**Six-wheel robot chassis with sprung wheels and a gripping arm**

**Who needs it and why**
- A firm that hires out robots to colleges and rescue-training courses. Students overload them, jam the wheels and drive them over rubble every day.
- Hirers fit their own battery, motor drivers and controller.

**What it must do**
- Carry 6 kg, spread over the top, on level ground.
- Turn on the spot with that load, for short manoeuvres.
- Reach 1.5 m/s unladen.
- Let each wheel move 20 mm on its own, and clear 20 mm stones unladen.
- Pick objects up to 40 mm wide off the floor ahead, and turn them over.
- Reach at least 350 mm from the arm's root, and hold 0.1 kg at full reach.

**Size and mass**
- At most 260 mm wide with the wheels in any position, and 320 mm long without the arm.
- At most 2.5 kg without the hirer's battery and boards.

**Must fit**
- A 12 V pack with an XT60 connector.
- Either a Raspberry Pi (holes 58 x 49 mm) or an Arduino Uno on its standard holes.

**Hard use**
- Dry ground, indoors and out, with dust and grit. No rain.
- A jammed wheel must not burn out its motor.
- One switch must cut every drive.
- Wheels, springs and every drive must be replaceable with small hand tools.

**Volume, cost and maker**
- 5,000 a year.
- A cheap to middling product: price matters more than finish.
- The maker is a sheet-metal press shop that also assembles kits. It has no welders, and its bending tools all leave a 2 mm inside radius.

# The design

**What the load and the rubble ask**

The robot should weigh about 1.95 kg, so with 6 kg aboard each wheel carries (19 + 60) / 6 = 13 N. About 14 N of the robot's own weight rests on the springs.

In a laden turn on the spot the tyres scrub. At a friction of 0.6 each motor needs at most 0.6 x 13 N x 38 mm = 0.30 N m. Rolling the full load over rough level ground, at a tenth of its weight, takes 79 x 0.1 x 0.038 / 6 = 0.05 N m.

**Turning without steering**

Steered corner wheels lose. The axles are 105 mm apart and the wheels stand 92 mm from the centre line, so a spin on the spot needs a steering angle of 49 degrees. Each corner motor would have to swing with its wheel, on a servo of its own. Driving the two sides at different speeds needs no steering parts, only torque.

Each wheel gets a 12 V, 1:34 gearmotor: 500 rpm, 0.06 N m rated, 0.49 N m peak. On 76 mm tyres that is 2 m/s. An even laden turn is below the peak but five times the rating, so it can last only seconds.

**Six pods that swing from the middle**

Rigid axles on soft tyres can't absorb 20 mm, as the tyre's section is only 13 mm high. Trailing arms would keep the wheels upright. But the wheel's centre stands 47 mm outside the deck's edge, so its load would twist the arm and its pivot.

I hinge each motor's bracket near the centre line instead, 78.5 mm inboard of the wheel. The motor lies crosswise inside it. Two flanged ball bearings, 33 mm apart over the cheeks, take the twist. The wheel drops 4 mm and rises 20 mm. The price is a 15 degree lean at full rise, when the width grows from 216 to about 231 mm.

**Springs sized by the 6 kg**

At full rise the shock acts 42.8 mm from the pivot and the wheel 78.9 mm. An even full load asks (60 + 14) / 6 x 78.9 / 42.8 = 22.7 N of each spring. A 1.7 N/mm spring, compressed 3 mm at ride height and 10.6 mm more at the stop, gives 23 N. The load therefore uses nearly all the travel. A stiffer spring would leave the unladen robot closer to its droop stops. The front pair is wound down 3 mm further to carry the arm.

The rear pair has to be stiffer all the same, because the arm's cradle takes up the front of the deck. Spread from there to the tail, the load has its middle 54 mm behind the middle axle. The rear axle must then carry about 44 N, and 1.7 N/mm springs give it only 25 N before the wheels meet their stops. Half the coils of the same wire make 3.4 N/mm, good for 50 N. From the front, the axles now carry 14, 15 and 45 N: that adds up to 60 + 14, and (45 - 14) x 105 balances 60 x 54. The rear wheels rise 18 mm. The price is a tail that rides harder unladen, within 1 mm of its droop stops.

With its load so far back the robot turns about its rear axle. Dragging the other tyres sideways asks 0.6 x (16 x 210 + 17 x 105) / 92 x 0.038 / 6 = 0.21 N m of each motor on average. But the rear tyres carry 23 N each and could ask up to 0.6 x 23 x 0.038 = 0.52 N m, above the peak.

**Two decks that share the work**

Two 280 x 90 x 2 mm decks of 5052 aluminium stand 32 mm apart on eight brass standoffs, with the wiring between them. Steel of that thickness would add about 0.4 kg, most of the mass margin.

The shocks push on the upper deck. Separate shock brackets would mean three more pieces and their screws, so I fold two tabs down from the deck at each axle. With all 60 N at one line between standoffs 110 mm apart, the bending stress stays below 50 MPa, against a yield of about 190 MPa. Three U-brackets under the lower deck carry the pivots.

**An arm without a turntable**

The chassis can turn itself, so a turntable would only add a servo and height. The shoulder is bolted to the deck. Shoulder, elbow and wrist are alike: a standard servo in a bent cradle, straddled by a U-bracket with the horn on one leg and a bearing on the other.

With estimated masses, full reach asks the shoulder for (0.06 x 52 + 0.20 x 155 + 0.08 x 275 + 0.125 x 340 + 0.10 x 400) kg mm, or about 1.35 N m. I rate a servo at half its stall torque.

| Joint | Needs | Rated | Stall |
|---|---|---|---|
| Shoulder | 1.35 N m | 1.45 | 2.9 |
| Elbow | 0.8 N m | 1.0 | 2.0 |
| Wrist | 0.33 N m | 0.5 | 1.0 |

The elbow's servo would be too weak at the shoulder. The forearm is a 9 x 1 mm tube on turned hubs. Their 6.9 mm spigots see 2,000 / 18 = 111 MPa at their cross holes, and about twice that at the holes' edges, with the elbow stalled; the yield is about 275 MPa.

**A claw that stays parallel**

Fingers on plain pivots would meet a 40 mm object at an angle. Each finger therefore rides on a crank and a pair of links, all 29 mm long, and two toothed cranks keep the sides together. The pads open 45 mm. At the servo's rated 0.5 N m they squeeze with at least 500 / (2 x 29) = 8.6 N, ample for an object that weighs 1 N.

**Dies, moulds and bar**

At 5,000 robots a year, dies pay for the sheet pieces; there are 30,000 motor brackets alone. Nothing is welded, and every bend has the shop's 2 mm radius. Bearing seats are reamed after bending so that they line up. Black pieces are painted, and the claw is left bare.

The rims are moulded in ABS, with two slides for the tyre's seat. The tyres are pressed in natural rubber and glued on. Couplings are turned from hexagon brass and hubs from aluminium bar. Motors, servos, dampers, bearings, standoffs and screws are bought.

**Leads that can be unplugged**

Each motor's pair rises through the shock's notch in the lower deck to its own plug. A resettable fuse on each motor holds 0.65 A and trips from 1.3 A; a stalled motor takes 2.3 A. With all eleven drives stalled the supply sees 23 A, so the main fuse is 25 A and the switch 30 A. Four servo leads run outside the brackets and down a grommet; the shoulder's goes down through a window in the upper deck. None is tied to the lower deck.

**Building it in two halves**

The arm is built on the loose upper deck. The axles, with pods and motors, go under the lower deck, followed by the shocks' lower ends and the wiring. The upper deck is then screwed down and the upper shock screws go in, the middle pair first: a long 2 mm key reaches them through the rear tabs' empty holes. Each wheel goes on after its shock's upper screw, and is held by one M4 screw.

To change a motor, the upper deck comes off and a few ties are cut. The spare needs its fuse and lead already soldered on.

**Check against the brief**

- 6 kg on top: met if it includes the hirer's pack and boards, which must be asked of the buyer, and is spread evenly behind the arm's cradle, which leaves the rear wheels about 2 mm of rise. The load's middle must lie about 20 to 70 mm behind the middle axle. Further back, the rear wheels sit on their stops; further forward, the front ones do when the arm is stretched out.
- Laden turn: not shown until the rear motors' share is worked out; over the peak, they need lower gears. At a friction of 0.6 it can last only seconds; a longer one trips the motor fuses.
- Speed: met, 2 m/s.
- Wheel travel: met, 24 mm, but almost none of the rise is left under 6 kg.
- Ground clearance: met unladen, 25 mm at ride height and about 22 mm at the front with the arm half out. At full reach with 0.1 kg the front sinks to about 20 mm, which leaves no margin until its collars are wound down further. Fully laden, the motors' inner ends are only about 8 mm up.
- Reach: met, over 400 mm, down to the floor ahead. Turning objects over isn't shown: from level jaws the wrist rolls 100 degrees at most, so it needs more travel or a worked-out regrip.
- 0.1 kg at full reach: not shown, with only 7% in hand at the shoulder on estimated masses. The arm must be weighed; if it is heavier, the shoulder needs a stronger servo.
- Tipping at full reach: to be tested. The chassis holds 1.4 kg x 105 mm = 1.44 N m against about 1.16 N m, so the rear wheels carry little.
- Grip width: met, 45 mm.
- Width and length: met, about 231 mm at worst and 286 mm.
- Mass: met, about 1.95 kg, with the arm's share estimated.
- Battery and board fittings: met for the connector and the boards' holes. There is no holder for the pack: its size must be asked of the buyer and a tray added.
- One switch: met. The arm has no brakes and sinks when power is cut; whether it needs them is a question for the buyer.
- Jammed wheel: to be tested; the fuse should trip in some 10 s. At half throttle a jam takes only about 1.15 A and may never trip it, so each motor needs a driver channel of its own that cuts it off when it stalls.
- Dust and grit: to be tested. Gearboxes and servos are unsealed, and each wheel hangs on its gearbox's own bush. The 23 N on each rear one must be checked against the motor's permitted shaft load.
- Hand-tool repair: met for the parts named, if spare motors and servos come with their leads made up. Tyres and forearm tube are glued.
- Cost: not costed; quotes are needed before release.

design.py (build123d, millimetres) builds the pieces and their assembly, and ends with product, the parts list, where each made piece names the folder of its shop programs. Its other words: bodies: what moves as one, the first standing still; joins: how the copies of a body hold; joints: a tree, each at 0 in the pose drawn; stops: copies that meet at the end of a range; loops: pins that close a linkage; couples: gears, screws, belts and cables; rolls: how it runs on the floor; springs: their two ends; cables: drawn only; order: each copy with the way it comes from, and how far; show: about six seconds of the product at work; along: threaded on before the wire is fixed; carries: the load of its use; yearly: how many are made in a year; spec: the ratings, loads, sizes and flows of such a product; drives: what moves each axis; tools: tool points with their payload. Part 1 of 3:

FILE: design.py
"""Six-wheel sprung robot chassis with a five-servo arm and a geared claw. The front is -x."""
import math

from build123d import *


# ---- Sheet and holes
T = 2  # decks and brackets
BEND_R = 2  # inside every bend
CORNER = T + BEND_R  # outside every bend
M3_CLEAR, M25_CLEAR, M2_CLEAR, M3_CLOSE = 3.2, 2.7, 2.2, 3.1
MOUTH = 0.3  # lead-in of bores and bearing seats

# ---- Decks
DECK_L, DECK_W, DECK_R = 280, 90, 5
LOWER_Z, DECK_GAP = 75, 32  # underside of the lower deck; standoff length
UPPER_Z = LOWER_Z + T + DECK_GAP
GRID_X, GRID_Y, GRID_COLUMNS, GRID_ROWS, END_X = 14, 12, 18, 7, 131
GRID_WEB = 1.7  # least metal round a grid hole
AXLE_PITCH = 105
AXLES = (-AXLE_PITCH, 0, AXLE_PITCH)
STANDOFF_AF, STANDOFF_THREAD = 4.7, 8
STANDOFF_XY = [(x, y * GRID_Y) for x in (-END_X, -1.5 * GRID_X, 1.5 * GRID_X, END_X) for y in (-3, 3)]
WINDOW_L, WINDOW_W, WINDOW_R, WINDOW_HOLE_Y = 17, 28.4, 3, 19  # each side of an axle, where a shock tab is folded down
TAB_SPAN, TAB_W, TAB_DROP, TAB_R = 11, 25, 13.2, 3  # under the upper deck
NOTCH_L, NOTCH_Y, NOTCH_R = 32, 24, 4  # for the shocks, in the lower deck
WIRE_HOLE_D, WIRE_HOLE_X = 10, 52.5
PI_X, PI_HOLES = 100, (58, 49)  # Raspberry Pi, its sockets forward: the board ends at x = 47.5, behind the upper arm's sweep
UNO_AT, UNO_HOLES = (27.9, -16.9), [(0, 0), (1.3, 48.2), (52.1, 5.1), (52.1, 33)]  # Arduino Uno
SPARE_HOLES = [(-29, -24), (-29, 24), (70, 36)]
SWITCH_XY, SWITCH_CUT, SWITCH_RIM, SWITCH_DEPTH = (-40.5, 36), (28.5, 11), (31, 14, 2), 15  # full-size rocker switch
SWITCH_TABS, SWITCH_TAB, SWITCH_TILT = (0, 9.5), (0.8, 6.3, 8), 10
GROMMET_XY, GROMMET_HOLE, GROMMET_BORE, GROMMET_D = (-66, 36), 12, 8, 16  # under the shoulder's axis, outside the upper arm's sweep

# ---- Pivots and pods. A pod's origin is on its pivot, with +y outward
PIVOT_Y, PIVOT_Z = 13.5, 50
POD_DROOP, POD_SWING, SHOW_BUMP = -3, 15, 6  # from the ride height: the wheel drops 4 and rises 20
BEARING_D, BEARING_W, FLANGE_D, FLANGE_T = 8, 3, 9.2, 0.6  # MF83ZZ
BOSS_D, BOSS_H = M3_CLEAR + T, 0.5  # collars drawn round the pivot holes bear on the inner rings; the long cheeks spring to take up the bends' scatter
SEAT_D = BEARING_D - 0.01  # reamed N7; the flange, not the press, keeps each bearing in
POD_W, POD_L, POD_EYE_R, AXLE_DROP = 33, 59.5, 9, 12
POD_TOP, POD_BOTTOM, POD_STRAIGHT = 0, -20, 44  # the cheeks run level from POD_STRAIGHT outward
POD_TOP_MID, POD_BOTTOM_MID, POD_EYE_ANGLES = (22, 2.4), (18, -16.5), (66, 228)
POD_CHIN_R, POD_SHOULDER = 13, 9
CLEVIS_W, CLEVIS_R, LOWER_EYE = 13, 4, (51.5, 9)  # ears for the shock
FORK_W = POD_W + 2 * (FLANGE_T + BOSS_H + T)
FORK_L, FORK_WINDOW, FORK_WINDOW_Z = 40, 8, 63
FORK_BOLTS = [(-11, 0), (11, 0), (0, -10), (0, 10)]

# ---- Gearmotor 25GA-370, coupling and wheel
GEARBOX_D, GEARBOX_L, CAN_D, CAN_L, CAP_L = 25, 21, 24.4, 29, 2  # inside the pods
MOTOR_HOLES, MOTOR_BOSS_D, MOTOR_BOSS_L, MOTOR_TAB_X, MOTOR_TAB_L = 17, 7, 2.5, 9, 4.5
PTC_D, PTC_T, PTC_LEG_D, PTC_PITCH = 9.7, 3, 0.6, 5  # a resettable fuse behind each brush cap
TAB_EYE_Z = -(GEARBOX_L + CAN_L + 2 * CAP_L + PTC_T / 2)
SHAFT_D, SHAFT_PLAY, SHAFT_L, SHAFT_FLAT, FLAT_L = 4, 0.03, 12, 1.5, 8
COUPLING_Z, COUPLING_L, COUPLING_D, HEX_AF, HEX_L, SET_SCREW_Z = 3, 18, 10, 12, 6, 5.5  # 12 mm wheel hexagon
COUPLING_BORE_L, CHAMFER = 10, 0.5
NOSE_D = 6  # the coupling's nose passes the rim's web, so that the wheel screw is tightened on brass
RIM_R, RIM_HALF, RIM_WALL, LIP_R, LIP_T, LIP_ROUND = 25, 14.3, 2.2, 26.5, 1.5, 0.7
LEDGE_R = 24  # the outer lip is stepped down between the spokes
HUB_R, HUB_FACE, HUB_RECESS_R, HUB_WEB, SOCKET_R, SOCKET_L, SOCKET_PLAY, WHEEL_BORE = 6.2, 5, 4.4, 2, 8.5, 5, 0.25, NOSE_D + 0.2
SPOKES, SPOKE_W, SPOKE_TOP = 10, (1.2, 2.9), [(5.5, 4.4), (15, 10.4), (24.5, 13.8)]
DRAFT = 1
TYRE_R, TYRE_HALF, TYRE_WALL, TREAD_H, TREAD_ROWS = 38, 15.8, 2.2, 1.8, 26
TYRE_BULGE_R, TYRE_SHOULDER = 30, (33.6, 13.8)
TREAD_ROOT, TREAD_DRAFT = 3.1, 14  # plain, drafted blocks
TREAD_BLOCKS = [(0, 3, 0.22, 4, [(-4, -2.6), (0.6, -2.6), (4, 1.4), (0.6, 3)]),  # along and across the tread, drop, lean, outline
                (5, 10.2, 1.6, 16, [(-3.3, -3.5), (0.3, -4.9), (3.5, 4.2), (-0.7, 4.2)])]

# ---- Shocks. A shock's origin is its upper eye, with z toward the lower one
UPPER_EYE = (9, UPPER_Z + T - 9)
EYE_D, EYE_W, EYE_BOSS_D, EYE_BORE, EYE_PLAY = 7, 4, 4.6, 2.6, 0.5
SHOCK_CAP_D, SHOCK_CAP_Z, BARREL_Z, SHOCK_D, SHOCK_NOSE = 13, 6.5, 12.5, 10, 44
COLLAR_D, COLLAR_T, COLLAR_FLUTES, COLLAR_PITCH = 14, 2.5, 16, 0.75  # the preload collar runs on the barrel's thread
SHOCK_BORE, SHOCK_GUIDE_Z, PISTON_T, ROD_D, ROD_END = 8, 38, 2.5, 3, 65
SPRING_D, SPRING_WIRE, SPRING_COILS, SPRING_FREE, SPRING_L = 13.5, 1.4, 11, 48, 45
SPRING_Z = BARREL_Z + COLLAR_T
FRONT_PRELOAD = 3  # the front axle carries the arm: its collars are wound down so far on the same springs
REAR_COILS = SPRING_COILS / 2  # 3.4 N/mm instead of 1.7: the load lies behind the arm's cradle

# ---- Servos (standard size: ear holes 48 x 10, 25-tooth spline). Origin: on the output's axis, under the ears
SERVO_L, SERVO_W, SERVO_AXIS, SERVO_DOWN, SERVO_STEP, SERVO_TOP, SERVO_COLLAR = 40.4, 20, 10.1, 26.7, 8, 10.5, 12
EAR_L, EAR_T, EAR_HOLES, EAR_HOLE_D = 54.5, 2.5, (48, 10), 4.2
LEAD_Z, LEAD_BOOT = -22.5, (1.2, 5, 3)
SPLINE_D, SPLINE_ROOT, SPLINE_TEETH, SPLINE_TOP = 5.9, 5.4, 25, 16.5
HORN_D, HORN_T, HORN_HUB_D, HORN_HUB_Z, HORN_FACE, HORN_PCR = 20, 2.5, 9, 13.5, 18, 7

# ---- Arm brackets. A cradle's origin is under the middle of its floor, with +y toward the horn
YOKE_IN, YOKE_W, YOKE_L, YOKE_HOLES, YOKE_SPARE_Y = 51, 25, 52, (18, 35), 17
WRIST_IN, WRIST_W, WRIST_L = 54, 28, 53.5
WINDOW_PLAY, LEAD_NOTCH, WRIST_BOLT_Y = 0.5, (2.5, 5.4), 23.2  # the notch lets the servo's lead through the window
CRADLE_AXIS_Z, CRADLE_L, CRADLE_WALL_L, CRADLE_H, CRADLE_TAB_W, CRADLE_SLOT = 14, 57, 42, 25.5, 8, 2
CRADLE_FRONT, CRADLE_WING, CRADLE_R, CLUSTER_X, CLUSTER_D, CLINCH_D = 13, -17, 2.5, 10, 7.4, 4.2
CRADLE_SPARE = [(11, -12), (17, -12), (24, -12), (24, -2)]
EAR_Y = YOKE_IN / 2 - HORN_FACE
STUB_L = 3  # a clinch standoff in the cradle's wall bears on the yoke's inner ring
WRIST_STUB_L = STUB_L + WRIST_IN - YOKE_IN
CRADLE_BACK = -(YOKE_IN / 2 + FLANGE_T - BEARING_W + 2 * T - STUB_L)
ANGLE_W, ANGLE_L, ANGLE_UP, ANGLE_CLUSTERS = 25, 42, 18, (28.5, 23.5)  # clusters for the elbow and the wrist, from the outer face
TUBE_D, TUBE_WALL, FLANGE_HUB_T, CROSS_SCREW_Z = 9, 1, 3, 5
SPIGOT_L, SPIGOT_PLAY = 18, 0.1  # bonded with epoxy and clocked by the cross screw: 25 MPa at the root with the rated load, 62 with the elbow stalled
TUBE_BORE = TUBE_D - 2 * TUBE_WALL
CRADLE_X, FOREARM_L = -60, 129
DECK_BOLTS = [(-17, 0), (-3, 0), (-17, -12), (11, -12)]  # in the cradle, on the deck's grid
TUBE_FROM = CLUSTER_X - SERVO_AXIS + ANGLE_CLUSTERS[0] + FLANGE_HUB_T
TUBE_L = FOREARM_L - SERVO_AXIS - CLUSTER_X - ANGLE_CLUSTERS[1] - FLANGE_HUB_T - TUBE_FROM
SHOULDER_ANGLE, FOREARM_ANGLE, WRIST_ANGLE, ROLL_ANGLE = 51, 9.5, 74.5, 10

# ---- Claw. Origin: the roll horn's face; x across, y up, z out of the claw's front
CLAW_T, WASHER_T, PIVOT_PLAY, POST_L, SPACER_D = 2.5, 0.5, 0.1, 10, 6
PIN_D, PIN_PLAY, PIN_HEAD, PIN_THREAD_L = 3, 0.04, (5, 2), 5  # shoulder screws in reamed holes
HUB_SEAT_D = HORN_HUB_D + 0.1  # the horn's hub runs in the plate and so sets the gears' centre distance
MODULE, TEETH, BACKLASH, CRANK_HUB_R, CRANK_BORE = 1.5, 16, 0.2, 12.4, 6.2
GEAR_X, GEAR_Y, LINK_X, LINK_Y = MODULE * TEETH / 2, -30, 4.5, -50
CRANK_L, CRANK_ROOT_W, CRANK_EYE_R, LINK_EYE_R, LINK_W = 29, 11, 4.2, 3.8, 5.2
# From straight down. The pads open 45 and meet at CRANK_MEET; the 3.5 mm of travel on to CRANK_SHUT take up 2 of play and backlash, and then squeeze
CRANK_ANGLE, CRANK_SHUT, CRANK_MEET, CRANK_OPEN = 47, 3.5, 7, 63.5
FINGER_TIP, FINGER_END, PAD_L, PAD_TOOTH = (-2.6, -27), -33, 12, (3, 0.6)
PAD_X, PAD_TOE = -(LINK_X + CRANK_L * math.sin(math.radians(CRANK_MEET))), 1  # toed in by the angle that the pins' play splays them
MOUNT_W, MOUNT_L, MOUNT_DROP, MOUNT_NOTCH, MOUNT_BOLT = 18, 12, 14, 6.4, (4.5, -9.5)
PLATE_TOP, PLATE_FRAME, PLATE_END, PLATE_BOSS_R, PLATE_WINDOW, PLATE_HOLE = -4.8, 8.8, -50, 8, (-42, -20, 11), (-17, 5)
FRONT_Z = 2 * CLAW_T + WASHER_T  # back of the cranks and front links

# ---- Harness: plugs, fuse and ties lie between the decks and behind the arm
XT60, XT60_PITCH, XT60_NOSE, XT60_WALL = (16, 15.5, 8.2), 7.2, 7.5, 1
MOTOR_PLUG, MOTOR_PLUG_PITCH, SERVO_PLUG, SERVO_PLUG_PITCH = (8, 7.3, 4.1), 5.5, (14, 8, 2.6), 4.6
RECEPTACLE, RECEPTACLE_BARREL, RECEPTACLE_GRIP = (4.6, 9.5, 10), 6, 0.04
TIE_W, TIE_T, TIE_HEAD = 2.5, 1, (4.7, 5, 3.6)
PAIR_PITCH, LEAD_PITCH, LEAD_H = 2.1, 2.7, 5  # under their ties the leads stand on edge, side by side
BATTERY_TIE_XY, OUTLET_TIE_XY = (4 * GRID_X, 2 * GRID_Y), (3 * GRID_X, GRID_Y)
MOTOR_TIE_XY, SERVO_TIE_XY = (-4 * GRID_X, 2 * GRID_Y), (-5 * GRID_X, 2 * GRID_Y)
BATTERY_LEAD, OUTLET_LEAD, MOTOR_LEAD, SERVO_LEAD = (30, 0), (25, -4), (15, -3.5), (13, 16)  # from each tie out to its plugs; aside, or down
SHOULDER_PLUG_XY = (28, -30)
JOINER, JOINER_AT, JOINER_DROOP = (17, 8, 3), (-182, 4, 116), 28  # the grip servo's plug in the socket of its extension lead
FUSE_HOLDER, FUSE_XY, FUSE_SUNK = (18, 12.2, 14), (5 * GRID_X, 3 * GRID_Y), 4
FUSE_BODY, FUSE_BLADE, FUSE_PITCH = (8.8, 3.8, 10.9), (7.5, 0.8, 2.8), 8.1  # mini blade fuse, ISO 8820-3
LEAD_TIE_XY, PAIR_H, BUNDLE = (5.5 * GRID_X, 1.5 * GRID_Y), 4.2, (11.7, 7.7)  # the outer motors' pairs on the deck; the servo leads on the upper arm
MAIN_D, WIRE_D, STRAND_D = 2.8, 1.8, 1.3

# ---- Standard screws and nuts: head diameter and height; across flats, height, height with the insert, and flange
PAN = {2: (4, 1.6), 2.5: (5, 2.1), 3: (5.6, 2.4), 4: (8, 3.1)}
NUT = {2.5: (5, 2.2, 3.8, 6), 3: (5.5, 2.4, 4, 7)}
BASE = (Align.CENTER, Align.CENTER, Align.MIN)
HANG = (Align.CENTER, Align.CENTER, Align.MAX)


def polar(r, degrees):
    return Vector(r, 0).rotate(Axis.Z, degrees)


def shock_span(swing):
    """From the upper eye to the lower one, outward and up, with the pod raised so far."""
    return Vector(PIVOT_Y, PIVOT_Z) + Vector(LOWER_EYE).rotate(Axis.Z, swing) - Vector(UPPER_EYE)


SHOCK_L = shock_span(0).length
SHOCK_DROOP, SHOCK_STROKE = (SHOCK_L - shock_span(swing).length for swing in (POD_DROOP, POD_SWING))
CLUSTER = [polar(HORN_PCR, 90 * k) for k in range(4)]  # the four holes of a disc horn
EAR_XY = [(SERVO_AXIS - SERVO_L / 2 + i * EAR_HOLES[0] / 2, j * EAR_HOLES[1] / 2) for i in (1, -1) for j in (1, -1)]


# ======== Sketches that several pieces share

def channel(width, depth):
    """Section of a bent U: the web's outside lies on the x axis, the legs rise along y."""
    with BuildSketch() as section:
        RectangleRounded(width, 4 * depth, CORNER, align=(Align.CENTER, Align.MIN))
        with Locations((0, T)):
            RectangleRounded(width - 2 * T, 3 * depth, BEND_R, align=(Align.CENTER, Align.MIN), mode=Mode.SUBTRACT)
        Rectangle(width, depth, align=(Align.CENTER, Align.MIN), mode=Mode.INTERSECT)
    return section.sketch


def angle(along_x, along_y):
    """Section of a bent L with its outside corner at the origin."""
    with BuildSketch() as section:
        with Locations((2 * along_x, 0)):
            add(channel(4 * along_x, along_y))
        Rectangle(along_x, along_y, align=Align.MIN, mode=Mode.INTERSECT)
    return section.sketch


def tongue(width, length, radius):
    """A tab from the x axis up to y = length, with its two free corners rounded."""
    with BuildSketch() as tab:
        if radius < width / 2:
            RectangleRounded(width, 2 * length, radius)
        else:
            SlotOverall(2 * length, width, rotation=90)
        Rectangle(width, length, align=(Align.CENTER, Align.MIN), mode=Mode.INTERSECT)
    return tab.sketch


def holes(points, diameter=M3_CLEAR):
    with BuildSketch() as pattern:
        with Locations(*points):
            Circle(diameter / 2)
    return pattern.sketch


def clear_of(cut_outs, x, y):
    """Whether a hole there leaves a web to the cut-outs, each given by its middle, length and width."""
    return all(math.hypot(max(abs(x - u) - l / 2, 0), max(abs(y - v) - w / 2, 0)) >= M3_CLEAR / 2 + GRID_WEB for (u, v), l, w in cut_outs)


def deck_grid(others, cut_outs):
    """The grid's holes that leave a web to the other holes and the cut-outs."""
    columns = [-END_X, *((i - (GRID_COLUMNS - 1) / 2) * GRID_X for i in range(GRID_COLUMNS)), END_X]
    grid = [(x, (j - (GRID_ROWS - 1) / 2) * GRID_Y) for x in columns for j in range(GRID_ROWS)]
    return [p for p in grid if all(math.dist(p, q) >= M3_CLEAR + GRID_WEB for q in others) and clear_of(cut_outs, *p)]


def seat_mouths(bracket, axis):
    """The outer edges of a bracket's two bearing seats."""
    rims = bracket.edges().filter_by(GeomType.CIRCLE).filter_by(lambda e: math.isclose(e.radius, SEAT_D / 2)).group_by(axis)
    return rims[0] + rims[-1]


def spline(play):
    with BuildSketch() as teeth:
        Polygon(*[polar(((SPLINE_D, SPLINE_ROOT)[k % 2] + play) / 2, 180 * k / SPLINE_TEETH) for k in range(2 * SPLINE_TEETH)], align=None)
    return teeth.sketch


# ======== Chassis

def make_upper_deck():
    bridge = TAB_SPAN - 2 * CORNER
    mounts = [(x, s * WINDOW_HOLE_Y) for x in AXLES for s in (-1, 1)] + SPARE_HOLES
    mounts += [(PI_X + i * PI_HOLES[0] / 2, j * PI_HOLES[1] / 2) for i in (-1, 1) for j in (-1, 1)]
    mounts += [(UNO_AT[0] + x, UNO_AT[1] + y) for x, y in UNO_HOLES]
    cut_outs = [((x, 0), 2 * WINDOW_L, WINDOW_W) for x in AXLES] + [((x, 0), 0, 4 * GRID_Y) for x in AXLES]
    cut_outs += [(SWITCH_XY, *SWITCH_CUT), (GROMMET_XY, GROMMET_HOLE, GROMMET_HOLE)]
    with BuildPart() as deck:
        with BuildSketch():
            RectangleRounded(DECK_L, DECK_W, DECK_R)
            with Locations(*[(x, 0) for x in AXLES]):
                RectangleRounded(2 * WINDOW_L, WINDOW_W, WINDOW_R, mode=Mode.SUBTRACT)
                Rectangle(bridge, WINDOW_W)
            with Locations(SWITCH_XY):
                Rectangle(*SWITCH_CUT, mode=Mode.SUBTRACT)
            add(holes([GROMMET_XY], GROMMET_HOLE), mode=Mode.SUBTRACT)
        extrude(amount=T)
        for x in AXLES:  # two tabs, folded down from the bridge, hold an axle's upper shock eyes
            extrude(Plane((x, 0, T), (1, 0, 0), (0, 1, 0)) * channel(TAB_SPAN, TAB_DROP), amount=TAB_W / 2, both=True)
        fillet(deck.edges().filter_by(Axis.X).group_by(Axis.Z)[0], TAB_R)
        eyes = [(s * UPPER_EYE[0], UPPER_EYE[1] - UPPER_Z) for s in (-1, 1)]
        extrude(Plane.YZ * holes(eyes, M25_CLEAR), amount=DECK_L / 2, both=True, mode=Mode.SUBTRACT)
        with Locations(*[(x, y, T) for x, y in mounts + deck_grid(mounts, cut_outs)]):
            Hole(M3_CLEAR / 2, T)
    return deck.part


def make_lower_deck():
    bolts = [(x + dx, dy) for x in AXLES for dx, dy in FORK_BOLTS]
    notches = [(x, s * (NOTCH_Y + DECK_W / 2)) for x in AXLES for s in (-1, 1)]
    wire_holes = [(-WIRE_HOLE_X, 0), (WIRE_HOLE_X, 0)]
    cut_outs = [(p, NOTCH_L, DECK_W) for p in notches] + [(p, WIRE_HOLE_D, WIRE_HOLE_D) for p in wire_holes]
    with BuildPart() as deck:
        with BuildSketch() as plan:
            Rectangle(DECK_L, DECK_W)
            with Locations(*notches):
                RectangleRounded(NOTCH_L, DECK_W, NOTCH_R, mode=Mode.SUBTRACT)
            fillet([v for v in plan.vertices() if abs(v.Y) > DECK_W / 2 - T], NOTCH_R)
            add(holes(wire_holes, WIRE_HOLE_D), mode=Mode.SUBTRACT)
        extrude(amount=T)
        with Locations(*bolts, *deck_grid(bolts, cut_outs)):
            Hole(M3_CLEAR / 2, T)
    return deck.part


def make_pivot_bracket():
    """Hangs under the lower deck; the origin is the middle of its top."""
    drop, edge = LOWER_Z - PIVOT_Z, FORK_L / 2 - PIVOT_Y
    pivots = [(-PIVOT_Y, -drop), (PIVOT_Y, -drop)]
    with BuildPart() as bracket:
        extrude(Plane((0, 0, 0), (1, 0, 0), (0, 1, 0)) * channel(FORK_W, drop + edge), amount=FORK_L / 2, both=True)
        fillet(bracket.edges().filter_by(Axis.X).group_by(Axis.Z)[0], edge)
        for s in (-1, 1):
            extrude(Plane.YZ.offset(s * (FORK_W / 2 - T)) * holes(pivots, BOSS_D), amount=-s * BOSS_H)
        rims = bracket.edges().filter_by(GeomType.CIRCLE).filter_by(lambda e: math.isclose(e.radius, BOSS_D / 2)).group_by(Axis.X)
        fillet(rims[1] + rims[2], MOUTH)
        with BuildSketch(Plane.YZ):
            add(holes(pivots))
            with Locations((0, FORK_WINDOW_Z - LOWER_Z)):
                RectangleRounded(FORK_WINDOW, FORK_WINDOW, T / 2)
        extrude(amount=FORK_W, both=True, mode=Mode.SUBTRACT)
        extrude(holes(FORK_BOLTS), amount=-T, mode=Mode.SUBTRACT)
    return bracket.part


def make_motor_bracket():
    face = Plane((0, POD_L, 0), (1, 0, 0), (0, -1, 0))
    down = Plane((0, POD_L, 0), (1, 0, 0), (0, 0, -1))
    top, bottom = (polar(POD_EYE_R, a) for a in POD_EYE_ANGLES)
    ear_z, neck = LOWER_EYE[1] - CLEVIS_R, CLEVIS_W / 2 - CORNER
    with BuildPart() as bracket:
        extrude(down * channel(POD_W, POD_L + POD_EYE_R), amount=POD_L, both=True)
        extrude(down.offset(-LOWER_EYE[1]) * channel(CLEVIS_W, POD_L - LOWER_EYE[0] + CLEVIS_R), amount=CLEVIS_R, both=True)
        with BuildSketch(Plane.YZ):  # the curved cheeks, and the ears above them
            with BuildLine():
                ThreePointArc(top, (-POD_EYE_R, 0), bottom)
                ThreePointArc(bottom, POD_BOTTOM_MID, (POD_STRAIGHT, POD_BOTTOM))
                Polyline((POD_STRAIGHT, POD_BOTTOM), (POD_L, POD_BOTTOM), (POD_L, POD_TOP), (POD_STRAIGHT, POD_TOP))
                ThreePointArc((POD_STRAIGHT, POD_TOP), POD_TOP_MID, top)
            make_face()
            Circle(SEAT_D / 2, mode=Mode.SUBTRACT)
        extrude(amount=POD_W, both=True, mode=Mode.INTERSECT)
        extrude(down.offset(-LOWER_EYE[1]) * channel(CLEVIS_W, POD_L - LOWER_EYE[0]), amount=CLEVIS_R, both=True)
        with BuildSketch(*[Plane.YZ.offset(x) for x in (-CLEVIS_W / 2, CLEVIS_W / 2 - T)]):
            with Locations(LOWER_EYE):
                Circle(CLEVIS_R)
        extrude(amount=T)
        extrude(Plane.YZ * holes([LOWER_EYE], M25_CLEAR), amount=CLEVIS_W, both=True, mode=Mode.SUBTRACT)
        with BuildSketch(face):  # the motor plate's chin, and its neck up to the ears
            with Locations((0, -AXLE_DROP)):
                Circle(POD_CHIN_R)
            Rectangle(POD_W, 2 * -POD_BOTTOM, mode=Mode.SUBTRACT)
            Polygon((-POD_SHOULDER, POD_TOP), (POD_SHOULDER, POD_TOP), (neck, ear_z - T), (neck, ear_z), (-neck, ear_z), (-neck, ear_z - T), align=None)
        extrude(amount=T)
        with BuildSketch(face):  # 25GA gearmotor: two M3, 17 apart, round a 7 mm boss
            add(holes([(0, -AXLE_DROP)], MOTOR_BOSS_D + 0.2))
            add(holes([(0, -AXLE_DROP + s * MOTOR_HOLES / 2) for s in (-1, 1)]))
        extrude(amount=T, mode=Mode.SUBTRACT)
        chamfer(seat_mouths(bracket, Axis.X), MOUTH)
    return bracket.part


def make_coupling():
    corner, shoulder, tip = HEX_AF / math.sqrt(3), COUPLING_L - HEX_L, COUPLING_L + HUB_WEB
    with BuildPart() as coupling:
        with BuildSketch(Plane.XZ):
            Polygon((0, 0), (COUPLING_D / 2 - CHAMFER, 0), (COUPLING_D / 2, CHAMFER), (COUPLING_D / 2, shoulder), (corner + CHAMFER, shoulder),
                    (corner + CHAMFER, COUPLING_L - 3 * CHAMFER), (corner - 2 * CHAMFER, COUPLING_L), (NOSE_D / 2, COUPLING_L),
                    (NOSE_D / 2, tip - MOUTH), (NOSE_D / 2 - MOUTH, tip), (0, tip), align=None)
        revolve(axis=Axis.Z)
        with BuildSketch():
            RegularPolygon(HEX_AF / 2, 6, major_radius=False)
        extrude(amount=tip, mode=Mode.INTERSECT)
        with Locations(Plane.XY.rotated((180, 0, 0))):  # the shaft's bore, which runs on as the wheel screw's M4
            CounterSinkHole(SHAFT_D / 2, SHAFT_D / 2 + MOUTH, tip, 90)
        extrude(Plane.YZ * holes([(0, SET_SCREW_Z)], 3), amount=COUPLING_D, mode=Mode.SUBTRACT)
    return coupling.part


def make_rim():
    """The origin is the floor of the hexagon socket, level with the spokes' backs; +z is outward."""
    lean, seat, inside = math.tan(math.radians(DRAFT)), RIM_HALF - LIP_T, RIM_R - RIM_WALL
    mouth = inside + lean * RIM_HALF
    with BuildPart() as spoke:
        with BuildSketch():
            Polygon((-SPOKE_W[0] / 2, 0), (SPOKE_W[0] / 2, 0), (SPOKE_W[1] / 2, RIM_R), (-SPOKE_W[1] / 2, RIM_R), align=None)
        extrude(amount=RIM_HALF, taper=DRAFT)
        with BuildSketch(Plane.YZ):  # dished from the lip down to the hub
            with BuildLine():
                ThreePointArc(*SPOKE_TOP)
                Polyline(SPOKE_TOP[2], (SPOKE_TOP[2][0], 0), (SPOKE_TOP[0][0], 0), SPOKE_TOP[0])
            make_face()
        extrude(amount=SPOKE_W[1], both=True, mode=Mode.INTERSECT)
    with BuildPart() as rim:
        with BuildSketch(Plane.XZ) as section:  # barrel with a lip at each end, and the hub
            Polygon((inside, 0), (mouth, -RIM_HALF), (LIP_R, -RIM_HALF), (LIP_R, -seat - 0.1), (RIM_R, -seat), (RIM_R, seat),
                    (LIP_R, seat + 0.1), (LIP_R, RIM_HALF), (LEDGE_R + 0.1, RIM_HALF), (LEDGE_R, seat), (inside + lean * seat, seat), align=None)
            fillet(section.vertices().group_by(Axis.Y)[-1], LIP_ROUND)
            Polygon((WHEEL_BORE / 2, -SOCKET_L), (SOCKET_R - lean * SOCKET_L, -SOCKET_L), (SOCKET_R, 0), (SOCKET_R - 0.1, 0.7), (HUB_R + 0.1, HUB_WEB), (HUB_R, HUB_FACE),
                    (HUB_RECESS_R + 0.1, HUB_FACE), (HUB_RECESS_R, HUB_WEB), (WHEEL_BORE / 2, HUB_WEB), align=None)
        revolve(axis=Axis.Z)
        with PolarLocations(0, SPOKES):
            add(spoke.part)
        with BuildSketch(Plane.XY.offset(-SOCKET_L)):  # 12 mm wheel hexagon
            RegularPolygon((HEX_AF + SOCKET_PLAY) / 2, 6, major_radius=False)
        extrude(amount=SOCKET_L, taper=DRAFT / 2, mode=Mode.SUBTRACT)
    return rim.part


def tyre_section(inset):
    """The carcass's outside from bead to bead, or the room that lies so far inside it."""
    bead, (r, z) = RIM_HALF - LIP_T, TYRE_SHOULDER
    shoulder, side = (r - 0.7 * inset, z - 0.7 * inset), (LIP_R + 0.2 + inset / 2, RIM_HALF - inset / 2)
    with BuildSketch() as section:
        with BuildLine():
            Polyline((RIM_R + 0.03 - inset, 0), (RIM_R + 0.03 - inset, bead - inset), (side[0], bead - inset), side)
            ThreePointArc(side, (TYRE_BULGE_R, TYRE_HALF - inset), shoulder)
            mirror(about=Plane.XZ)
            ThreePointArc(shoulder, (TYRE_R - TREAD_H - inset, 0), (shoulder[0], -shoulder[1]))
        make_face()
    return section.sketch


def make_tyre():
    with BuildPart() as row:  # a chevron of four blocks, each square to the crown
        for along, across, drop, lean, outline in TREAD_BLOCKS:
            crown = Rot(0, 0, math.degrees(along / TYRE_R)) * Pos(TYRE_R - drop, 0, across) * Rot(0, -lean, 0)
            with BuildSketch(Plane(crown * Plane.YZ.location).offset(-TREAD_ROOT)):
                Polygon(*outline, align=None)
                offset(amount=0.5, kind=Kind.INTERSECTION)
            extrude(amount=TREAD_ROOT, taper=TREAD_DRAFT)
        mirror(about=Plane.XY)
    with BuildPart() as tyre:
        with BuildSketch(Plane.XZ):
            add(tyre_section(0))
            add(tyre_section(TYRE_WALL), mode=Mode.SUBTRACT)
        revolve(axis=Axis.Z)
        with PolarLocations(0, TREAD_ROWS):
            add(row.part)
    return tyre.part


def make_spring(fitted=SPRING_L):
    with BuildPart() as spring:
        Cylinder(SPRING_D / 2, fitted, align=BASE)
        Hole(SPRING_D / 2 - SPRING_WIRE)
    return spring.part


def make_front_spring():
    return make_spring(SPRING_L - FRONT_PRELOAD)


def make_rear_spring():
    """Wound with REAR_COILS; it fills the same sleeve as the others."""
    return make_spring()


# ======== Arm

def make_cradle():
    wall = Plane((0, CRADLE_BACK, 0), (0, 1, 0), (1, 0, 0))
    tab_x, tab_from = EAR_HOLES[0] / 2 + 0.5, EAR_Y - CORNER
    clusters = [Vector(s * CLUSTER_X, 0) for s in (-1, 1)]
    pivots = [Vector(s * SERVO_AXIS, CRADLE_AXIS_Z) for s in (-1, 1)]
    with BuildPart() as cradle:
        extrude(wall * angle(CORNER + 1, CRADLE_H), amount=CRADLE_WALL_L / 2, both=True)
        for s in (-1, 1):  # the tabs that take the servo's ears
            extrude(Plane((s * tab_x, EAR_Y, 0), (0, -1, 0), (-1, 0, 0)) * angle(CORNER, CRADLE_AXIS_Z + SERVO_W / 2), amount=CRADLE_TAB_W / 2, both=True)
        tops = cradle.edges().filter_by(Axis.Y).filter_by(lambda e: e.center().Z > CRADLE_AXIS_Z)
        fillet(tops, CRADLE_R)
        with BuildSketch():  # floor
            with Locations((0, CRADLE_BACK + CORNER)):
                Rectangle(CRADLE_WALL_L, tab_from - CRADLE_BACK - CORNER, align=(Align.CENTER, Align.MIN))
            with Locations(Pos(0, tab_from)):
                add(tongue(CRADLE_L, tab_from - CRADLE_WING, CRADLE_R), rotation=180)
                add(tongue(2 * (tab_x - CRADLE_SLOT) - CRADLE_TAB_W, CRADLE_FRONT - tab_from, CRADLE_R))
            with Locations(*[(s * (tab_x - (CRADLE_TAB_W + CRADLE_SLOT) / 2), tab_from) for s in (-1, 1)]):
                Circle(CRADLE_SLOT / 2, mode=Mode.SUBTRACT)  # bend reliefs
            add(holes([*clusters, (0, -GRID_Y)], CLUSTER_D), mode=Mode.SUBTRACT)
            add(holes([c + p for c in clusters for p in CLUSTER] + [(s * x, y) for x, y in CRADLE_SPARE for s in (-1, 1)]), mode=Mode.SUBTRACT)
        extrude(amount=T)
        with BuildSketch(Plane.XZ.offset(-CRADLE_BACK)):
            add(holes(pivots, CLINCH_D))
            add(holes([c + p for c in pivots for p in CLUSTER]))
        extrude(amount=-T, mode=Mode.SUBTRACT)
        ears = [(i * EAR_HOLES[0] / 2, CRADLE_AXIS_Z + j * EAR_HOLES[1] / 2) for i in (-1, 1) for j in (-1, 1)]
        extrude(Plane.XZ.offset(-EAR_Y) * holes(ears), amount=T, mode=Mode.SUBTRACT)
    return cradle.part


def yoke(inside, width, length):
    """A U that straddles a servo: its axis is y, its web lies at x = length. Both legs take a horn or a bearing."""
    with BuildPart() as bracket:
        extrude(Plane((length, 0, 0), (0, 1, 0), (0, 0, 1)) * channel(inside + 2 * T, length + width / 2), amount=width / 2, both=True)
        with BuildSketch(Plane.XZ):
            with Locations((length, 0)):
                add(tongue(width, length + width / 2, width / 2), rotation=90)
            Circle(SEAT_D / 2, mode=Mode.SUBTRACT)
            add(holes(CLUSTER), mode=Mode.SUBTRACT)
        extrude(amount=inside, both=True, mode=Mode.INTERSECT)
        chamfer(seat_mouths(bracket, Axis.Y), MOUTH)
    return bracket.part


def make_long_bracket():
    with BuildPart() as bracket:
        add(yoke(YOKE_IN, YOKE_W, YOKE_L))
        extrude(Plane.XZ * holes([(x, 0) for x in YOKE_HOLES]), amount=YOKE_IN, both=True, mode=Mode.SUBTRACT)
        with BuildSketch(Plane.YZ.offset(YOKE_L)):
            Circle(CLUSTER_D / 2)
            add(holes([*CLUSTER, (-YOKE_SPARE_Y, 0), (YOKE_SPARE_Y, 0)]))
        extrude(amount=-T, mode=Mode.SUBTRACT)
    return bracket.part


# M2.5 bolts at the inner edge of two ear holes, so that head and nut clamp on the web's flat
WRIST_SCREWS = [(s * WRIST_BOLT_Y, -s * EAR_HOLES[1] / 2) for s in (-1, 1)]


def make_wrist_bracket():
    window = SERVO_L + WINDOW_PLAY
    with BuildPart() as bracket:
        add(yoke(WRIST_IN, WRIST_W, WRIST_L))
        with BuildSketch(Plane.YZ.offset(WRIST_L)):  # the roll servo's window, its lead's notch and its bolts
            RectangleRounded(window, SERVO_W + WINDOW_PLAY, T / 2)
            with Locations((window / 2, 0)):
                RectangleRounded(2 * LEAD_NOTCH[0], LEAD_NOTCH[1], T / 2)
            add(holes(WRIST_SCREWS, M25_CLEAR))
        extrude(amount=-T, mode=Mode.SUBTRACT)
    return bracket.part


def make_angle_bracket():
    """The foot runs along x under a cradle; the upright carries a tube hub."""
    with BuildPart() as bracket:
        extrude(Plane.XZ * angle(ANGLE_L, ANGLE_UP + ANGLE_W / 2), amount=ANGLE_W / 2, both=True)
        with BuildSketch(Plane.YZ):
            add(tongue(ANGLE_W, ANGLE_UP + ANGLE_W / 2, ANGLE_W / 2))
            add(holes([(0, ANGLE_UP)], CLUSTER_D), mode=Mode.SUBTRACT)
            add(holes([p + Vector(0, ANGLE_UP) for p in CLUSTER]), mode=Mode.SUBTRACT)
        extrude(amount=ANGLE_L, mode=Mode.INTERSECT)
        fillet(bracket.edges().filter_by(Axis.Z).group_by(Axis.X)[-1], CRADLE_R)
        extrude(holes([p + Vector(x, 0) for x in ANGLE_CLUSTERS for p in CLUSTER]), amount=T, mode=Mode.SUBTRACT)
    return bracket.part


def make_tube():
    with BuildPart() as tube:
        Cylinder(TUBE_D / 2, TUBE_L, align=BASE)
        Hole(TUBE_BORE / 2)
        chamfer(tube.edges().filter_by(GeomType.CIRCLE).group_by(SortBy.RADIUS)[0], MOUTH)
        extrude(Plane.YZ * holes([(0, CROSS_SCREW_Z), (0, TUBE_L - CROSS_SCREW_Z)], M2_CLEAR), amount=TUBE_D, mode=Mode.SUBTRACT)
    return tube.part


def make_tube_hub():
    """The spigot stands on z = 0 and goes into the tube."""
    with BuildPart() as hub:
        Cylinder(HORN_D / 2, FLANGE_HUB_T, align=HANG)
        Cylinder((TUBE_BORE - SPIGOT_PLAY) / 2, SPIGOT_L, align=BASE)
        chamfer(hub.edges().filter_by(GeomType.CIRCLE).group_by(Axis.Z)[-1], CHAMFER)
        extrude(holes(CLUSTER, 3), amount=-FLANGE_HUB_T, mode=Mode.SUBTRACT)
        extrude(Plane.YZ * holes([(0, CROSS_SCREW_Z)], 2), amount=TUBE_D, both=True, mode=Mode.SUBTRACT)
    return hub.part


# ======== Claw

MOUNT_SCREWS = [polar(HORN_PCR, a) for a in (45, 135)]  # x and z, in the roll horn
GRIP_EARS = [(x - GEAR_X, y + GEAR_Y) for x, y in EAR_XY]
PLATE_PINS = [(GEAR_X, GEAR_Y), (-LINK_X, LINK_Y), (LINK_X, LINK_Y)]


def make_claw_mount():
    flange = Plane((0, 0, 0), (1, 0, 0), (0, -1, 0))
    with BuildPart() as mount:
        extrude(Plane((0, 0, -T), (0, 0, 1), (1, 0, 0)) * angle(MOUNT_L, MOUNT_DROP), amount=MOUNT_W / 2, both=True)
        fillet(mount.edges().filter_by(Axis.Y).group_by(Axis.Z)[-1] + mount.edges().filter_by(Axis.Z).group_by(Axis.Y)[0], CRADLE_R)
        extrude(flange * holes(MOUNT_SCREWS), amount=T, mode=Mode.SUBTRACT)
        with BuildSketch(flange):  # room for the horn's centre screw
            SlotCenterPoint((0, -T), (0, 0), MOUNT_NOTCH)
        extrude(amount=CORNER + 1, mode=Mode.SUBTRACT)
        extrude(holes([(s * MOUNT_BOLT[0], MOUNT_BOLT[1]) for s in (-1, 1)]), amount=-T, mode=Mode.SUBTRACT)
    return mount.part


def make_claw_plate():
    neck, foot, (x0, x1, slot) = MOUNT_W / 2, LINK_Y - LINK_X, PLATE_WINDOW
    side = GEAR_X + PLATE_BOSS_R
    with BuildPart() as plate:
        with BuildSketch() as outline:
            Polygon((-neck, PLATE_TOP), (-neck, MOUNT_BOLT[1] - 2), (-GEAR_X - 3, GEAR_Y + PLATE_FRAME), (PLATE_END, GEAR_Y + PLATE_FRAME),
                    (PLATE_END, GEAR_Y - PLATE_FRAME),
                    (-GEAR_X - 3, GEAR_Y - PLATE_FRAME), (-neck, LINK_Y + 2), (-neck, foot), (neck, foot), (neck, LINK_Y + 2), (side, GEAR_Y - 3), (side, GEAR_Y + 3),
                    (neck, MOUNT_BOLT[1] - 1), (neck, PLATE_TOP), align=None)
            fillet(outline.vertices(), 3)
            with Locations(((x0 + x1) / 2, GEAR_Y)):
                RectangleRounded(x1 - x0, slot, 2, mode=Mode.SUBTRACT)
            add(holes([(0, PLATE_HOLE[0])], PLATE_HOLE[1]), mode=Mode.SUBTRACT)
            add(holes([(s * MOUNT_BOLT[0], MOUNT_BOLT[1]) for s in (-1, 1)] + GRIP_EARS), mode=Mode.SUBTRACT)
            add(holes(PLATE_PINS, PIN_D), mode=Mode.SUBTRACT)
            add(holes([(-GEAR_X, GEAR_Y)], HUB_SEAT_D), mode=Mode.SUBTRACT)
        extrude(amount=CLAW_T)
    return plate.part


def tooth_gap():
    """The room between two involute teeth of 20 degrees, about the x axis."""
    pitch = MODULE * TEETH / 2
    base, root, pressure = pitch * math.cos(math.radians(20)), pitch - 1.25 * MODULE, math.radians(20)
    involute = lambda r: math.tan(a := math.acos(base / r)) - a
    half = lambda r: math.degrees(math.pi / (2 * TEETH) + BACKLASH / (4 * pitch) - math.tan(pressure) + pressure + involute(r))
    flank = [polar(r, half(r)) for r in (base, pitch + 0.2 * MODULE, pitch + 1.1 * MODULE)]
    with BuildSketch() as gap:
        with BuildLine():
            Polyline((root, 0), polar(root, half(base)), flank[0])
            ThreePointArc(*flank)
            Line(flank[2], (pitch + 2 * MODULE, 0))
            mirror(about=Plane.XZ)
        make_face()
    return gap.sketch


def crank_outline(gaps):
    """A lever along x on a toothed sector; gaps: the angles of the tooth spaces."""
    with BuildSketch() as crank:
        Circle(MODULE * (TEETH / 2 + 1))
        Polygon((0, 0), *[polar(CRANK_L, a) for a in gaps], align=None, mode=Mode.INTERSECT)
        Circle(CRANK_HUB_R)
        Polygon((0, -CRANK_ROOT_W / 2), (CRANK_L, -CRANK_EYE_R), (CRANK_L, CRANK_EYE_R), (0, CRANK_ROOT_W / 2), align=None)
        with Locations((CRANK_L, 0)):
            Circle(CRANK_EYE_R)
            Circle(PIN_D / 2, mode=Mode.SUBTRACT)
        with Locations(*[Rot(0, 0, a) for a in gaps]):
            add(tooth_gap(), mode=Mode.SUBTRACT)
    return crank.sketch


def make_drive_crank():
    with BuildPart() as crank:
        with BuildSketch():
            add(crank_outline([360 / TEETH * k for k in range(3, 9)]))
            Circle(CRANK_BORE / 2, mode=Mode.SUBTRACT)
            add(holes(CLUSTER[::2], M3_CLOSE), mode=Mode.SUBTRACT)
        extrude(amount=CLAW_T)
    return crank.part


def make_idler_crank():
    with BuildPart() as crank:
        with BuildSketch():
            add(crank_outline([-360 / TEETH * (k - 0.5) for k in range(9, 2, -1)]))
            Circle(PIN_D / 2, mode=Mode.SUBTRACT)
            add(holes(CLUSTER[::2]), mode=Mode.SUBTRACT)
        extrude(amount=CLAW_T)
    return crank.part


def make_link():
    with BuildPart() as link:
        with BuildSketch() as outline:
            Rectangle(CRANK_L, LINK_W, align=(Align.MIN, Align.CENTER))
            add(holes([(0, 0), (CRANK_L, 0)], 2 * LINK_EYE_R))
            fillet([v for v in outline.vertices() if abs(v.Y) > 1], LINK_EYE_R)
            add(holes([(0, 0), (CRANK_L, 0)], PIN_D), mode=Mode.SUBTRACT)
        extrude(amount=CLAW_T)
    return link.part


KNUCKLE = Vector(GEAR_X - LINK_X, GEAR_Y - LINK_Y)  # from a finger's link pin to its crank pin


def make_finger():
    """The origin is the link pin; the pad faces -x."""
    pitch, depth = PAD_TOOTH
    rises = [PAD_L - k * pitch / 2 for k in range(2 * PAD_L // pitch + 1)]
    pad = [(PAD_X + depth * (k % 2) + rise * math.tan(math.radians(PAD_TOE)), FINGER_END + rise) for k, rise in enumerate(rises)]
    back = FINGER_TIP[0] + LINK_EYE_R + 0.6
    with BuildPart() as finger:
        with BuildSketch():
            SlotCenterPoint(KNUCKLE / 2, KNUCKLE, 2 * LINK_EYE_R)
            with BuildLine():
                Polyline((back, FINGER_TIP[1]), (LINK_EYE_R, 0), (-LINK_EYE_R, 0), (-LINK_EYE_R, FINGER_END + PAD_L + 3), *pad, (back - 5.5, FINGER_END))
                RadiusArc((back - 5.5, FINGER_END), (back, FINGER_TIP[1]), -5.5)
            make_face()
            add(holes([(0, 0), KNUCKLE], PIN_D), mode=Mode.SUBTRACT)
            add(holes([FINGER_TIP]), mode=Mode.SUBTRACT)
        extrude(amount=CLAW_T)
    return finger.part


# ======== Bought units

def make_gearmotor():
    """Gearbox and can; the origin is the middle of the mounting face."""
    with BuildPart() as case:
        Cylinder(CAN_D / 2, GEARBOX_L + CAN_L, align=HANG)
        Cylinder(GEARBOX_D / 2, GEARBOX_L, align=HANG)
        chamfer(case.edges().filter_by(GeomType.CIRCLE).filter_by(lambda e: e.radius > CAN_D / 2 + 0.1), 0.25)
        Cylinder(MOTOR_BOSS_D / 2, MOTOR_BOSS_L, align=BASE)
        with Locations((0, 0, MOTOR_BOSS_L)):
            Hole(SHAFT_D / 2 + 0.01, MOTOR_BOSS_L + FLAT_L)
        extrude(holes([(0, s * MOTOR_HOLES / 2) for s in (-1, 1)], 3), amount=-5, mode=Mode.SUBTRACT)
        with Locations((0, 0, -GEARBOX_L - CAN_L)):  # brush cap
            Cylinder(CAN_D / 2 - 0.5, CAP_L, align=HANG)
            Cylinder(MOTOR_BOSS_D / 2, 2 * CAP_L, align=HANG)
            with GridLocations(2 * MOTOR_TAB_X, 0, 2, 1):  # solder tabs
                Box(0.5, 2, CAP_L + MOTOR_TAB_L, align=HANG)
        extrude(Plane.YZ * holes([(0, TAB_EYE_Z)], PTC_LEG_D + 0.1), amount=CAN_D, both=True, mode=Mode.SUBTRACT)
    return case.part


def make_motor_fuse():
    """A disc with two legs along x; the one at y = 0 is soldered in the motor's tab, the other takes the red wire."""
    with BuildPart() as fuse:
        with Locations((0, -PTC_PITCH / 2)):
            Cylinder(PTC_D / 2, PTC_T)
        fillet(fuse.edges().filter_by(GeomType.CIRCLE), PTC_T / 3)
        extrude(Plane.YZ * holes([(0, 0), (-PTC_PITCH, 0)], PTC_LEG_D), amount=MOTOR_TAB_X + 1)
    return fuse.part


def make_motor_shaft():
    with BuildPart() as shaft:
        with Locations((0, 0, SHAFT_L)):
            Cylinder((SHAFT_D - SHAFT_PLAY) / 2, SHAFT_L + FLAT_L, align=HANG)
            chamfer(shaft.edges().group_by(Axis.Z)[-1], 0.3)
            with Locations((SHAFT_FLAT, 0)):
                Box(SHAFT_D, SHAFT_D, FLAT_L, align=(Align.MIN, Align.CENTER, Align.MAX), mode=Mode.SUBTRACT)
    return shaft.part


def shock_eye(span):
    """An eye about the x axis whose bush fills a fork of that outer width."""
    with BuildPart() as eye:
        Cylinder(EYE_D / 2, EYE_W, rotation=(0, 90, 0))
        Cylinder(EYE_BOSS_D / 2, span - 2 * T - EYE_PLAY, rotation=(0, 90, 0))
    return eye.part


def make_shock_body():
    with BuildPart() as body:
        with BuildSketch(Plane.XZ):  # cap, threaded barrel and rod guide
            Polygon((0, SHOCK_CAP_Z - 0.5), (EYE_D / 2, SHOCK_CAP_Z - 0.5), (SHOCK_CAP_D / 2, SHOCK_CAP_Z + 1), (SHOCK_CAP_D / 2, BARREL_Z),
                    (SHOCK_D / 2, BARREL_Z), (SHOCK_D / 2, SHOCK_NOSE - 1), (SHOCK_D / 2 - 1, SHOCK_NOSE), (ROD_D / 2 + 0.03, SHOCK_NOSE),
                    (ROD_D / 2 + 0.03, SHOCK_GUIDE_Z),
                    (SHOCK_BORE / 2, SHOCK_GUIDE_Z), (SHOCK_BORE / 2, BARREL_Z - 2), (0, BARREL_Z - 2), align=None)
        revolve(axis=Axis.Z)
        Box(EYE_W, EYE_D - 1, SHOCK_CAP_Z, align=BASE)
        add(shock_eye(TAB_SPAN))
        Cylinder(EYE_BORE / 2, TAB_SPAN, rotation=(0, 90, 0), mode=Mode.SUBTRACT)
    return body.part


def make_preload_collar():
    with BuildPart() as collar:
        with BuildSketch():
            Circle(COLLAR_D / 2)
            Circle(SHOCK_D / 2, mode=Mode.SUBTRACT)
            with PolarLocations(COLLAR_D / 2 + 0.3, COLLAR_FLUTES):
                Circle(0.7, mode=Mode.SUBTRACT)
        extrude(amount=-COLLAR_T)
    return collar.part


def make_shock_rod():
    """The piston meets the rod guide at full droop."""
    piston = SHOCK_GUIDE_Z + SHOCK_DROOP
    with BuildPart() as rod:
        with Locations((0, 0, piston)):
            Cylinder(SHOCK_BORE / 2 - 0.05, PISTON_T, align=HANG)
            with PolarLocations(SHOCK_BORE / 2 - 1.3, 2):  # oil ports
                Hole(0.5)
            Cylinder(ROD_D / 2, ROD_END - piston, align=BASE)
    return rod.part


def make_rod_end():
    """Eye and spring seat; its stem meets the shock's nose at full bump."""
    seat, stem = SPRING_Z + SPRING_L, SHOCK_NOSE + SHOCK_STROKE
    with BuildPart() as end:
        with BuildSketch(Plane.XZ):
            Polygon((ROD_D / 2, stem), (ROD_D - 0.5, stem), (ROD_D - 0.5, seat - 2), (SHOCK_D / 2, seat - 2), (SHOCK_D / 2 + 0.3, seat), (SPRING_D / 2, seat),
                    (SPRING_D / 2, seat + 1.5),
                    (ROD_D, seat + 3.5), (EYE_W / 2 + 0.3, SHOCK_L - 2), (0, SHOCK_L - 2), (0, ROD_END), (ROD_D / 2, ROD_END), align=None)
        revolve(axis=Axis.Z)
        with Locations((0, 0, SHOCK_L)):
            add(shock_eye(CLEVIS_W))
            Cylinder(EYE_BORE / 2, CLEVIS_W, rotation=(0, 90, 0), mode=Mode.SUBTRACT)
    return end.part

def make_servo():
    mid = SERVO_AXIS - SERVO_L / 2
    with BuildPart() as case:
        with BuildSketch(Plane.XY.offset(-SERVO_DOWN)):
            with Locations((mid, 0)):
                RectangleRounded(SERVO_L, SERVO_W, 1.5)
        extrude(amount=SERVO_DOWN + SERVO_STEP)
        chamfer(case.edges().group_by(Axis.Z)[0], 0.5)
        with BuildSketch(Plane.XY.offset(-2), Plane.XY.offset(7 - SERVO_DOWN)):  # seams of lid and floor
            with Locations((mid, 0)):
                Rectangle(SERVO_L + 1, SERVO_W + 1)
                RectangleRounded(SERVO_L - 0.5, SERVO_W - 0.5, 1.25, mode=Mode.SUBTRACT)
        extrude(amount=0.3, mode=Mode.SUBTRACT)
        with BuildSketch():  # ears with open holes
            with Locations((mid, 0)):
                RectangleRounded(EAR_L, SERVO_W - 1, 2)
                with GridLocations(EAR_L - 2, EAR_HOLES[1], 2, 2):
                    Rectangle(3, 1.5, mode=Mode.SUBTRACT)
            add(holes(EAR_XY, EAR_HOLE_D), mode=Mode.SUBTRACT)
        extrude(amount=EAR_T)
        with BuildSketch(Plane.XZ):  # a rib on each ear
            with Locations((mid, EAR_T)):
                Trapezoid(EAR_L - 1, 2, 18, align=(Align.CENTER, Align.MIN))
        extrude(amount=0.6, both=True)
        with BuildSketch(Plane.XY.offset(SERVO_STEP)):  # gear cover
            Circle(SERVO_W / 2 - 0.5)
            Rectangle(SERVO_L - SERVO_AXIS - 5, SERVO_W - 1, align=(Align.MAX, Align.CENTER))
        extrude(amount=SERVO_TOP - SERVO_STEP)
        with BuildSketch(Plane.XY.offset(SERVO_TOP)):
            Circle(6.5)
            with Locations((-8, 0)):
                Circle(4)
        extrude(amount=SERVO_COLLAR - SERVO_TOP)
        extrude(Plane.XY.offset(SERVO_COLLAR) * holes([(0, 0)], SPLINE_D + 0.1), amount=-SERVO_STEP, mode=Mode.SUBTRACT)
        with BuildSketch(Plane.XY.offset(-SERVO_DOWN)):  # the four case screws, sunk in the floor
            with Locations((mid, 0)), GridLocations(SERVO_L - 5.6, SERVO_W - 5.6, 2, 2):
                Circle(1.9)
                Circle(1.5, mode=Mode.SUBTRACT)
                Rectangle(2, 0.5)
                Rectangle(0.5, 2)
        extrude(amount=1, mode=Mode.SUBTRACT)
        with BuildSketch(Plane.YZ.offset(SERVO_AXIS)):  # the lead's boot and port
            with Locations((0, LEAD_Z)):
                RectangleRounded(*LEAD_BOOT[1:], 0.5)
        extrude(amount=LEAD_BOOT[0])
        with Locations((SERVO_AXIS, 0, LEAD_Z)):
            Box(3, 3 * STRAND_D + 0.3, STRAND_D + 0.6, mode=Mode.SUBTRACT)
    return case.part


def make_servo_output():
    with BuildPart() as output:
        with Locations((0, 0, SERVO_COLLAR)):
            Cylinder(SPLINE_D / 2, SERVO_STEP, align=HANG)
        extrude(Plane.XY.offset(SERVO_COLLAR) * spline(0), amount=SPLINE_TOP - SERVO_COLLAR)
        with Locations((0, 0, SPLINE_TOP)):
            Hole(1.5, 6)
    return output.part


def make_horn():
    with BuildPart() as horn:
        with Locations((0, 0, HORN_FACE)):
            Cylinder(HORN_D / 2, HORN_T, align=HANG)
            chamfer(horn.edges().filter_by(GeomType.CIRCLE), 0.3)
            Cylinder(HORN_HUB_D / 2, HORN_FACE - HORN_HUB_Z, align=HANG)
            Hole(M3_CLEAR / 2)
            with Locations(*CLUSTER):
                Hole(1.5)
        extrude(Plane.XY.offset(HORN_HUB_Z) * spline(0.04), amount=SPLINE_TOP - HORN_HUB_Z, mode=Mode.SUBTRACT)
    return horn.part


def make_outer_ring():
    """The flange's face lies on z = 0; the shields are sunk."""
    with BuildPart() as ring:
        Cylinder(BEARING_D / 2, BEARING_W, align=HANG)
        chamfer(ring.edges().group_by(Axis.Z)[0], 0.15)
        Cylinder(FLANGE_D / 2, FLANGE_T, align=HANG)
        with Locations((0, 0, 0), (0, 0, 0.25 - BEARING_W)):
            Cylinder(BEARING_D / 2 - 0.6, 0.25, align=HANG, mode=Mode.SUBTRACT)
        Hole(2.25)
    return ring.part


def make_ring(outer, bore, height):
    """Washers, spacers, clinch standoffs and inner rings."""
    with BuildPart() as ring:
        Cylinder(outer / 2, height, align=BASE)
        Hole(bore / 2)
    return ring.part


def make_screw(d, length, button=False):
    """ISO 7045 pan head with a cross recess, or ISO 7380 button head with a hexagon socket."""
    head, high = (5.7, 1.65) if button else PAN[d]
    with BuildPart() as screw:
        with BuildSketch(Plane.XZ):
            with BuildLine():
                crown, rim = (0.24 * head, high), (head / 2, (0.15 if button else 0.42) * high)
                Polyline(rim, (head / 2, 0), (d / 2, 0), (d / 2, 0.12 * d - length), (0.38 * d, -length), (0, -length), (0, high), crown)
                RadiusArc(crown, rim, 0.42 * head)
            make_face()
        revolve(axis=Axis.Z)
        with BuildSketch(Plane.XY.offset(high)):
            if button:
                RegularPolygon(1, 6, major_radius=False)
            else:
                Rectangle(0.55 * head, 0.13 * head)
                Rectangle(0.13 * head, 0.55 * head)
        extrude(amount=-0.6 * high, mode=Mode.SUBTRACT)
    return screw.part


def make_cap_screw(length):
    """ISO 4762 M2.5, for a 2 mm key."""
    with BuildPart() as screw:
        Cylinder(2.25, 2.5, align=BASE)
        Cylinder(1.25, length, align=HANG)
        ends = screw.edges().filter_by(GeomType.CIRCLE).group_by(Axis.Z)
        chamfer(ends[0] + ends[-1], 0.25)
        with BuildSketch(Plane.XY.offset(2.5)):
            RegularPolygon(1, 6, major_radius=False)
        extrude(amount=-1.4, mode=Mode.SUBTRACT)
    return screw.part


def make_shoulder_screw(shoulder):
    """A ground shoulder of that length, ending in M2.5."""
    head, high = PIN_HEAD
    with BuildPart() as screw:
        Cylinder(head / 2, high, align=BASE)
        Cylinder((PIN_D - PIN_PLAY) / 2, shoulder, align=HANG)
        Cylinder(1.25, shoulder + PIN_THREAD_L, align=HANG)
        ends = screw.edges().filter_by(GeomType.CIRCLE).group_by(Axis.Z)
        chamfer(ends[0] + ends[-1], MOUTH)
        with BuildSketch(Plane.XY.offset(high)):
            RegularPolygon(1, 6, major_radius=False)
        extrude(amount=-0.7 * high, mode=Mode.SUBTRACT)
    return screw.part


def make_set_screw():
    with BuildPart() as screw:
        Cylinder(1.5, 4, align=HANG)
        chamfer(screw.edges().group_by(Axis.Z)[0], 0.35)
        with BuildSketch():
            RegularPolygon(0.75, 6, major_radius=False)
        extrude(amount=-1.5, mode=Mode.SUBTRACT)
    return screw.part


def hexagon(flats, height):
    """A length of hexagon bar with its corners turned off at both ends."""
    with BuildPart() as bar:
        Cylinder(0.6 * flats, height, align=BASE)
        chamfer(bar.edges().filter_by(GeomType.CIRCLE), 0.105 * flats)
        with BuildSketch():
            RegularPolygon(flats / 2, 6, major_radius=False)
        extrude(amount=height, mode=Mode.INTERSECT)
    return bar.part


def make_nut(d, lock=False):
    """A plain nut, or one with a nylon collar."""
    flats, high, over_all, _ = NUT[d]
    with BuildPart() as nut:
        add(hexagon(flats, high))
        if lock:
            Cylinder(0.47 * flats, over_all, align=BASE)
            fillet(nut.edges().group_by(Axis.Z)[-1], 0.5)
        Hole(d / 2)
    return nut.part


def make_flange_nut(d):
    """A locknut whose flange spans a servo's ear hole."""
    with BuildPart() as nut:
        add(make_ring(NUT[d][3], d, WASHER_T))
        add(Pos(0, 0, WASHER_T) * make_nut(d, True))
    return nut.part


def make_standoff():
    with BuildPart() as standoff:
        add(hexagon(STANDOFF_AF, DECK_GAP))
        with Locations((0, 0, 0), (0, 0, DECK_GAP - STANDOFF_THREAD)):
            Cylinder(1.5, STANDOFF_THREAD, align=BASE, mode=Mode.SUBTRACT)
    return standoff.part


def make_switch():
    (length, width, rim), end = SWITCH_RIM, SWITCH_CUT[0] / 2 - 0.2
    with BuildPart() as housing:
        Box(length, width, rim, align=BASE)
        chamfer(housing.edges().group_by(Axis.Z)[-1], 0.5)
        Box(2 * end, SWITCH_CUT[1] - 0.3, SWITCH_DEPTH, align=HANG)
        with BuildSketch(Plane.XZ):  # snap wedges
            Polygon((end, -T + 0.1), (end + 0.7, -T - 0.2), (end, -8), align=None)
            mirror(about=Plane.YZ)
        extrude(amount=3, both=True)
        with Locations((0, 0, -4)):
            Box(length - 4, width - 3.7, length, align=BASE, mode=Mode.SUBTRACT)
        with Locations((0, 0, rim / 2)):
            Cylinder(0.65, width - 2.8, rotation=(90, 0, 0), mode=Mode.SUBTRACT)
        with Locations(*[(x, 0, -SWITCH_DEPTH) for x in SWITCH_TABS]):
            Box(*SWITCH_TAB, align=HANG)
    return housing.part


def make_rocker():
    r, width = SWITCH_RIM[0] / 2 - 2.2, SWITCH_RIM[1]
    with BuildPart() as rocker:
        with BuildSketch(Plane.XZ):
            Circle(r)
            Polygon((0, 1.3), (-r, 2.8), (-r, -2), (r, -2), (r, 2.8), align=None, mode=Mode.INTERSECT)
        extrude(amount=width / 2 - 2, both=True)
        Cylinder(0.6, width - 2.9, rotation=(90, 0, 0))
    return rocker.part


def make_receptacle():
    """An insulated flag receptacle, pushed up over a tab that hangs from the origin; the wire enters at -y."""
    thick, width, high = RECEPTACLE
    barrel = Plane.XZ.offset(width / 2 + RECEPTACLE_BARREL)
    with BuildPart() as receptacle:
        Box(*RECEPTACLE, align=HANG)
        extrude(barrel * holes([(0, thick / 2 - high)], thick - 0.2), amount=-RECEPTACLE_BARREL)
        extrude(barrel * holes([(0, thick / 2 - high)], MAIN_D + 0.4), amount=-3, mode=Mode.SUBTRACT)
        Box(SWITCH_TAB[0] - RECEPTACLE_GRIP, *SWITCH_TAB[1:], align=HANG, mode=Mode.SUBTRACT)
    return receptacle.part


def make_grommet():
    """The deck's top lies on z = 0."""
    with BuildPart() as grommet:
        with Locations((0, 0, 0), (0, 0, -2 * T)):
            Cylinder(GROMMET_D / 2, T, align=BASE)
        fillet(grommet.edges().filter_by(GeomType.CIRCLE), 0.4 * T)
        Cylinder(GROMMET_HOLE / 2, T, align=HANG)
        Cylinder(GROMMET_BORE / 2, 4 * T, mode=Mode.SUBTRACT)
    return grommet.part
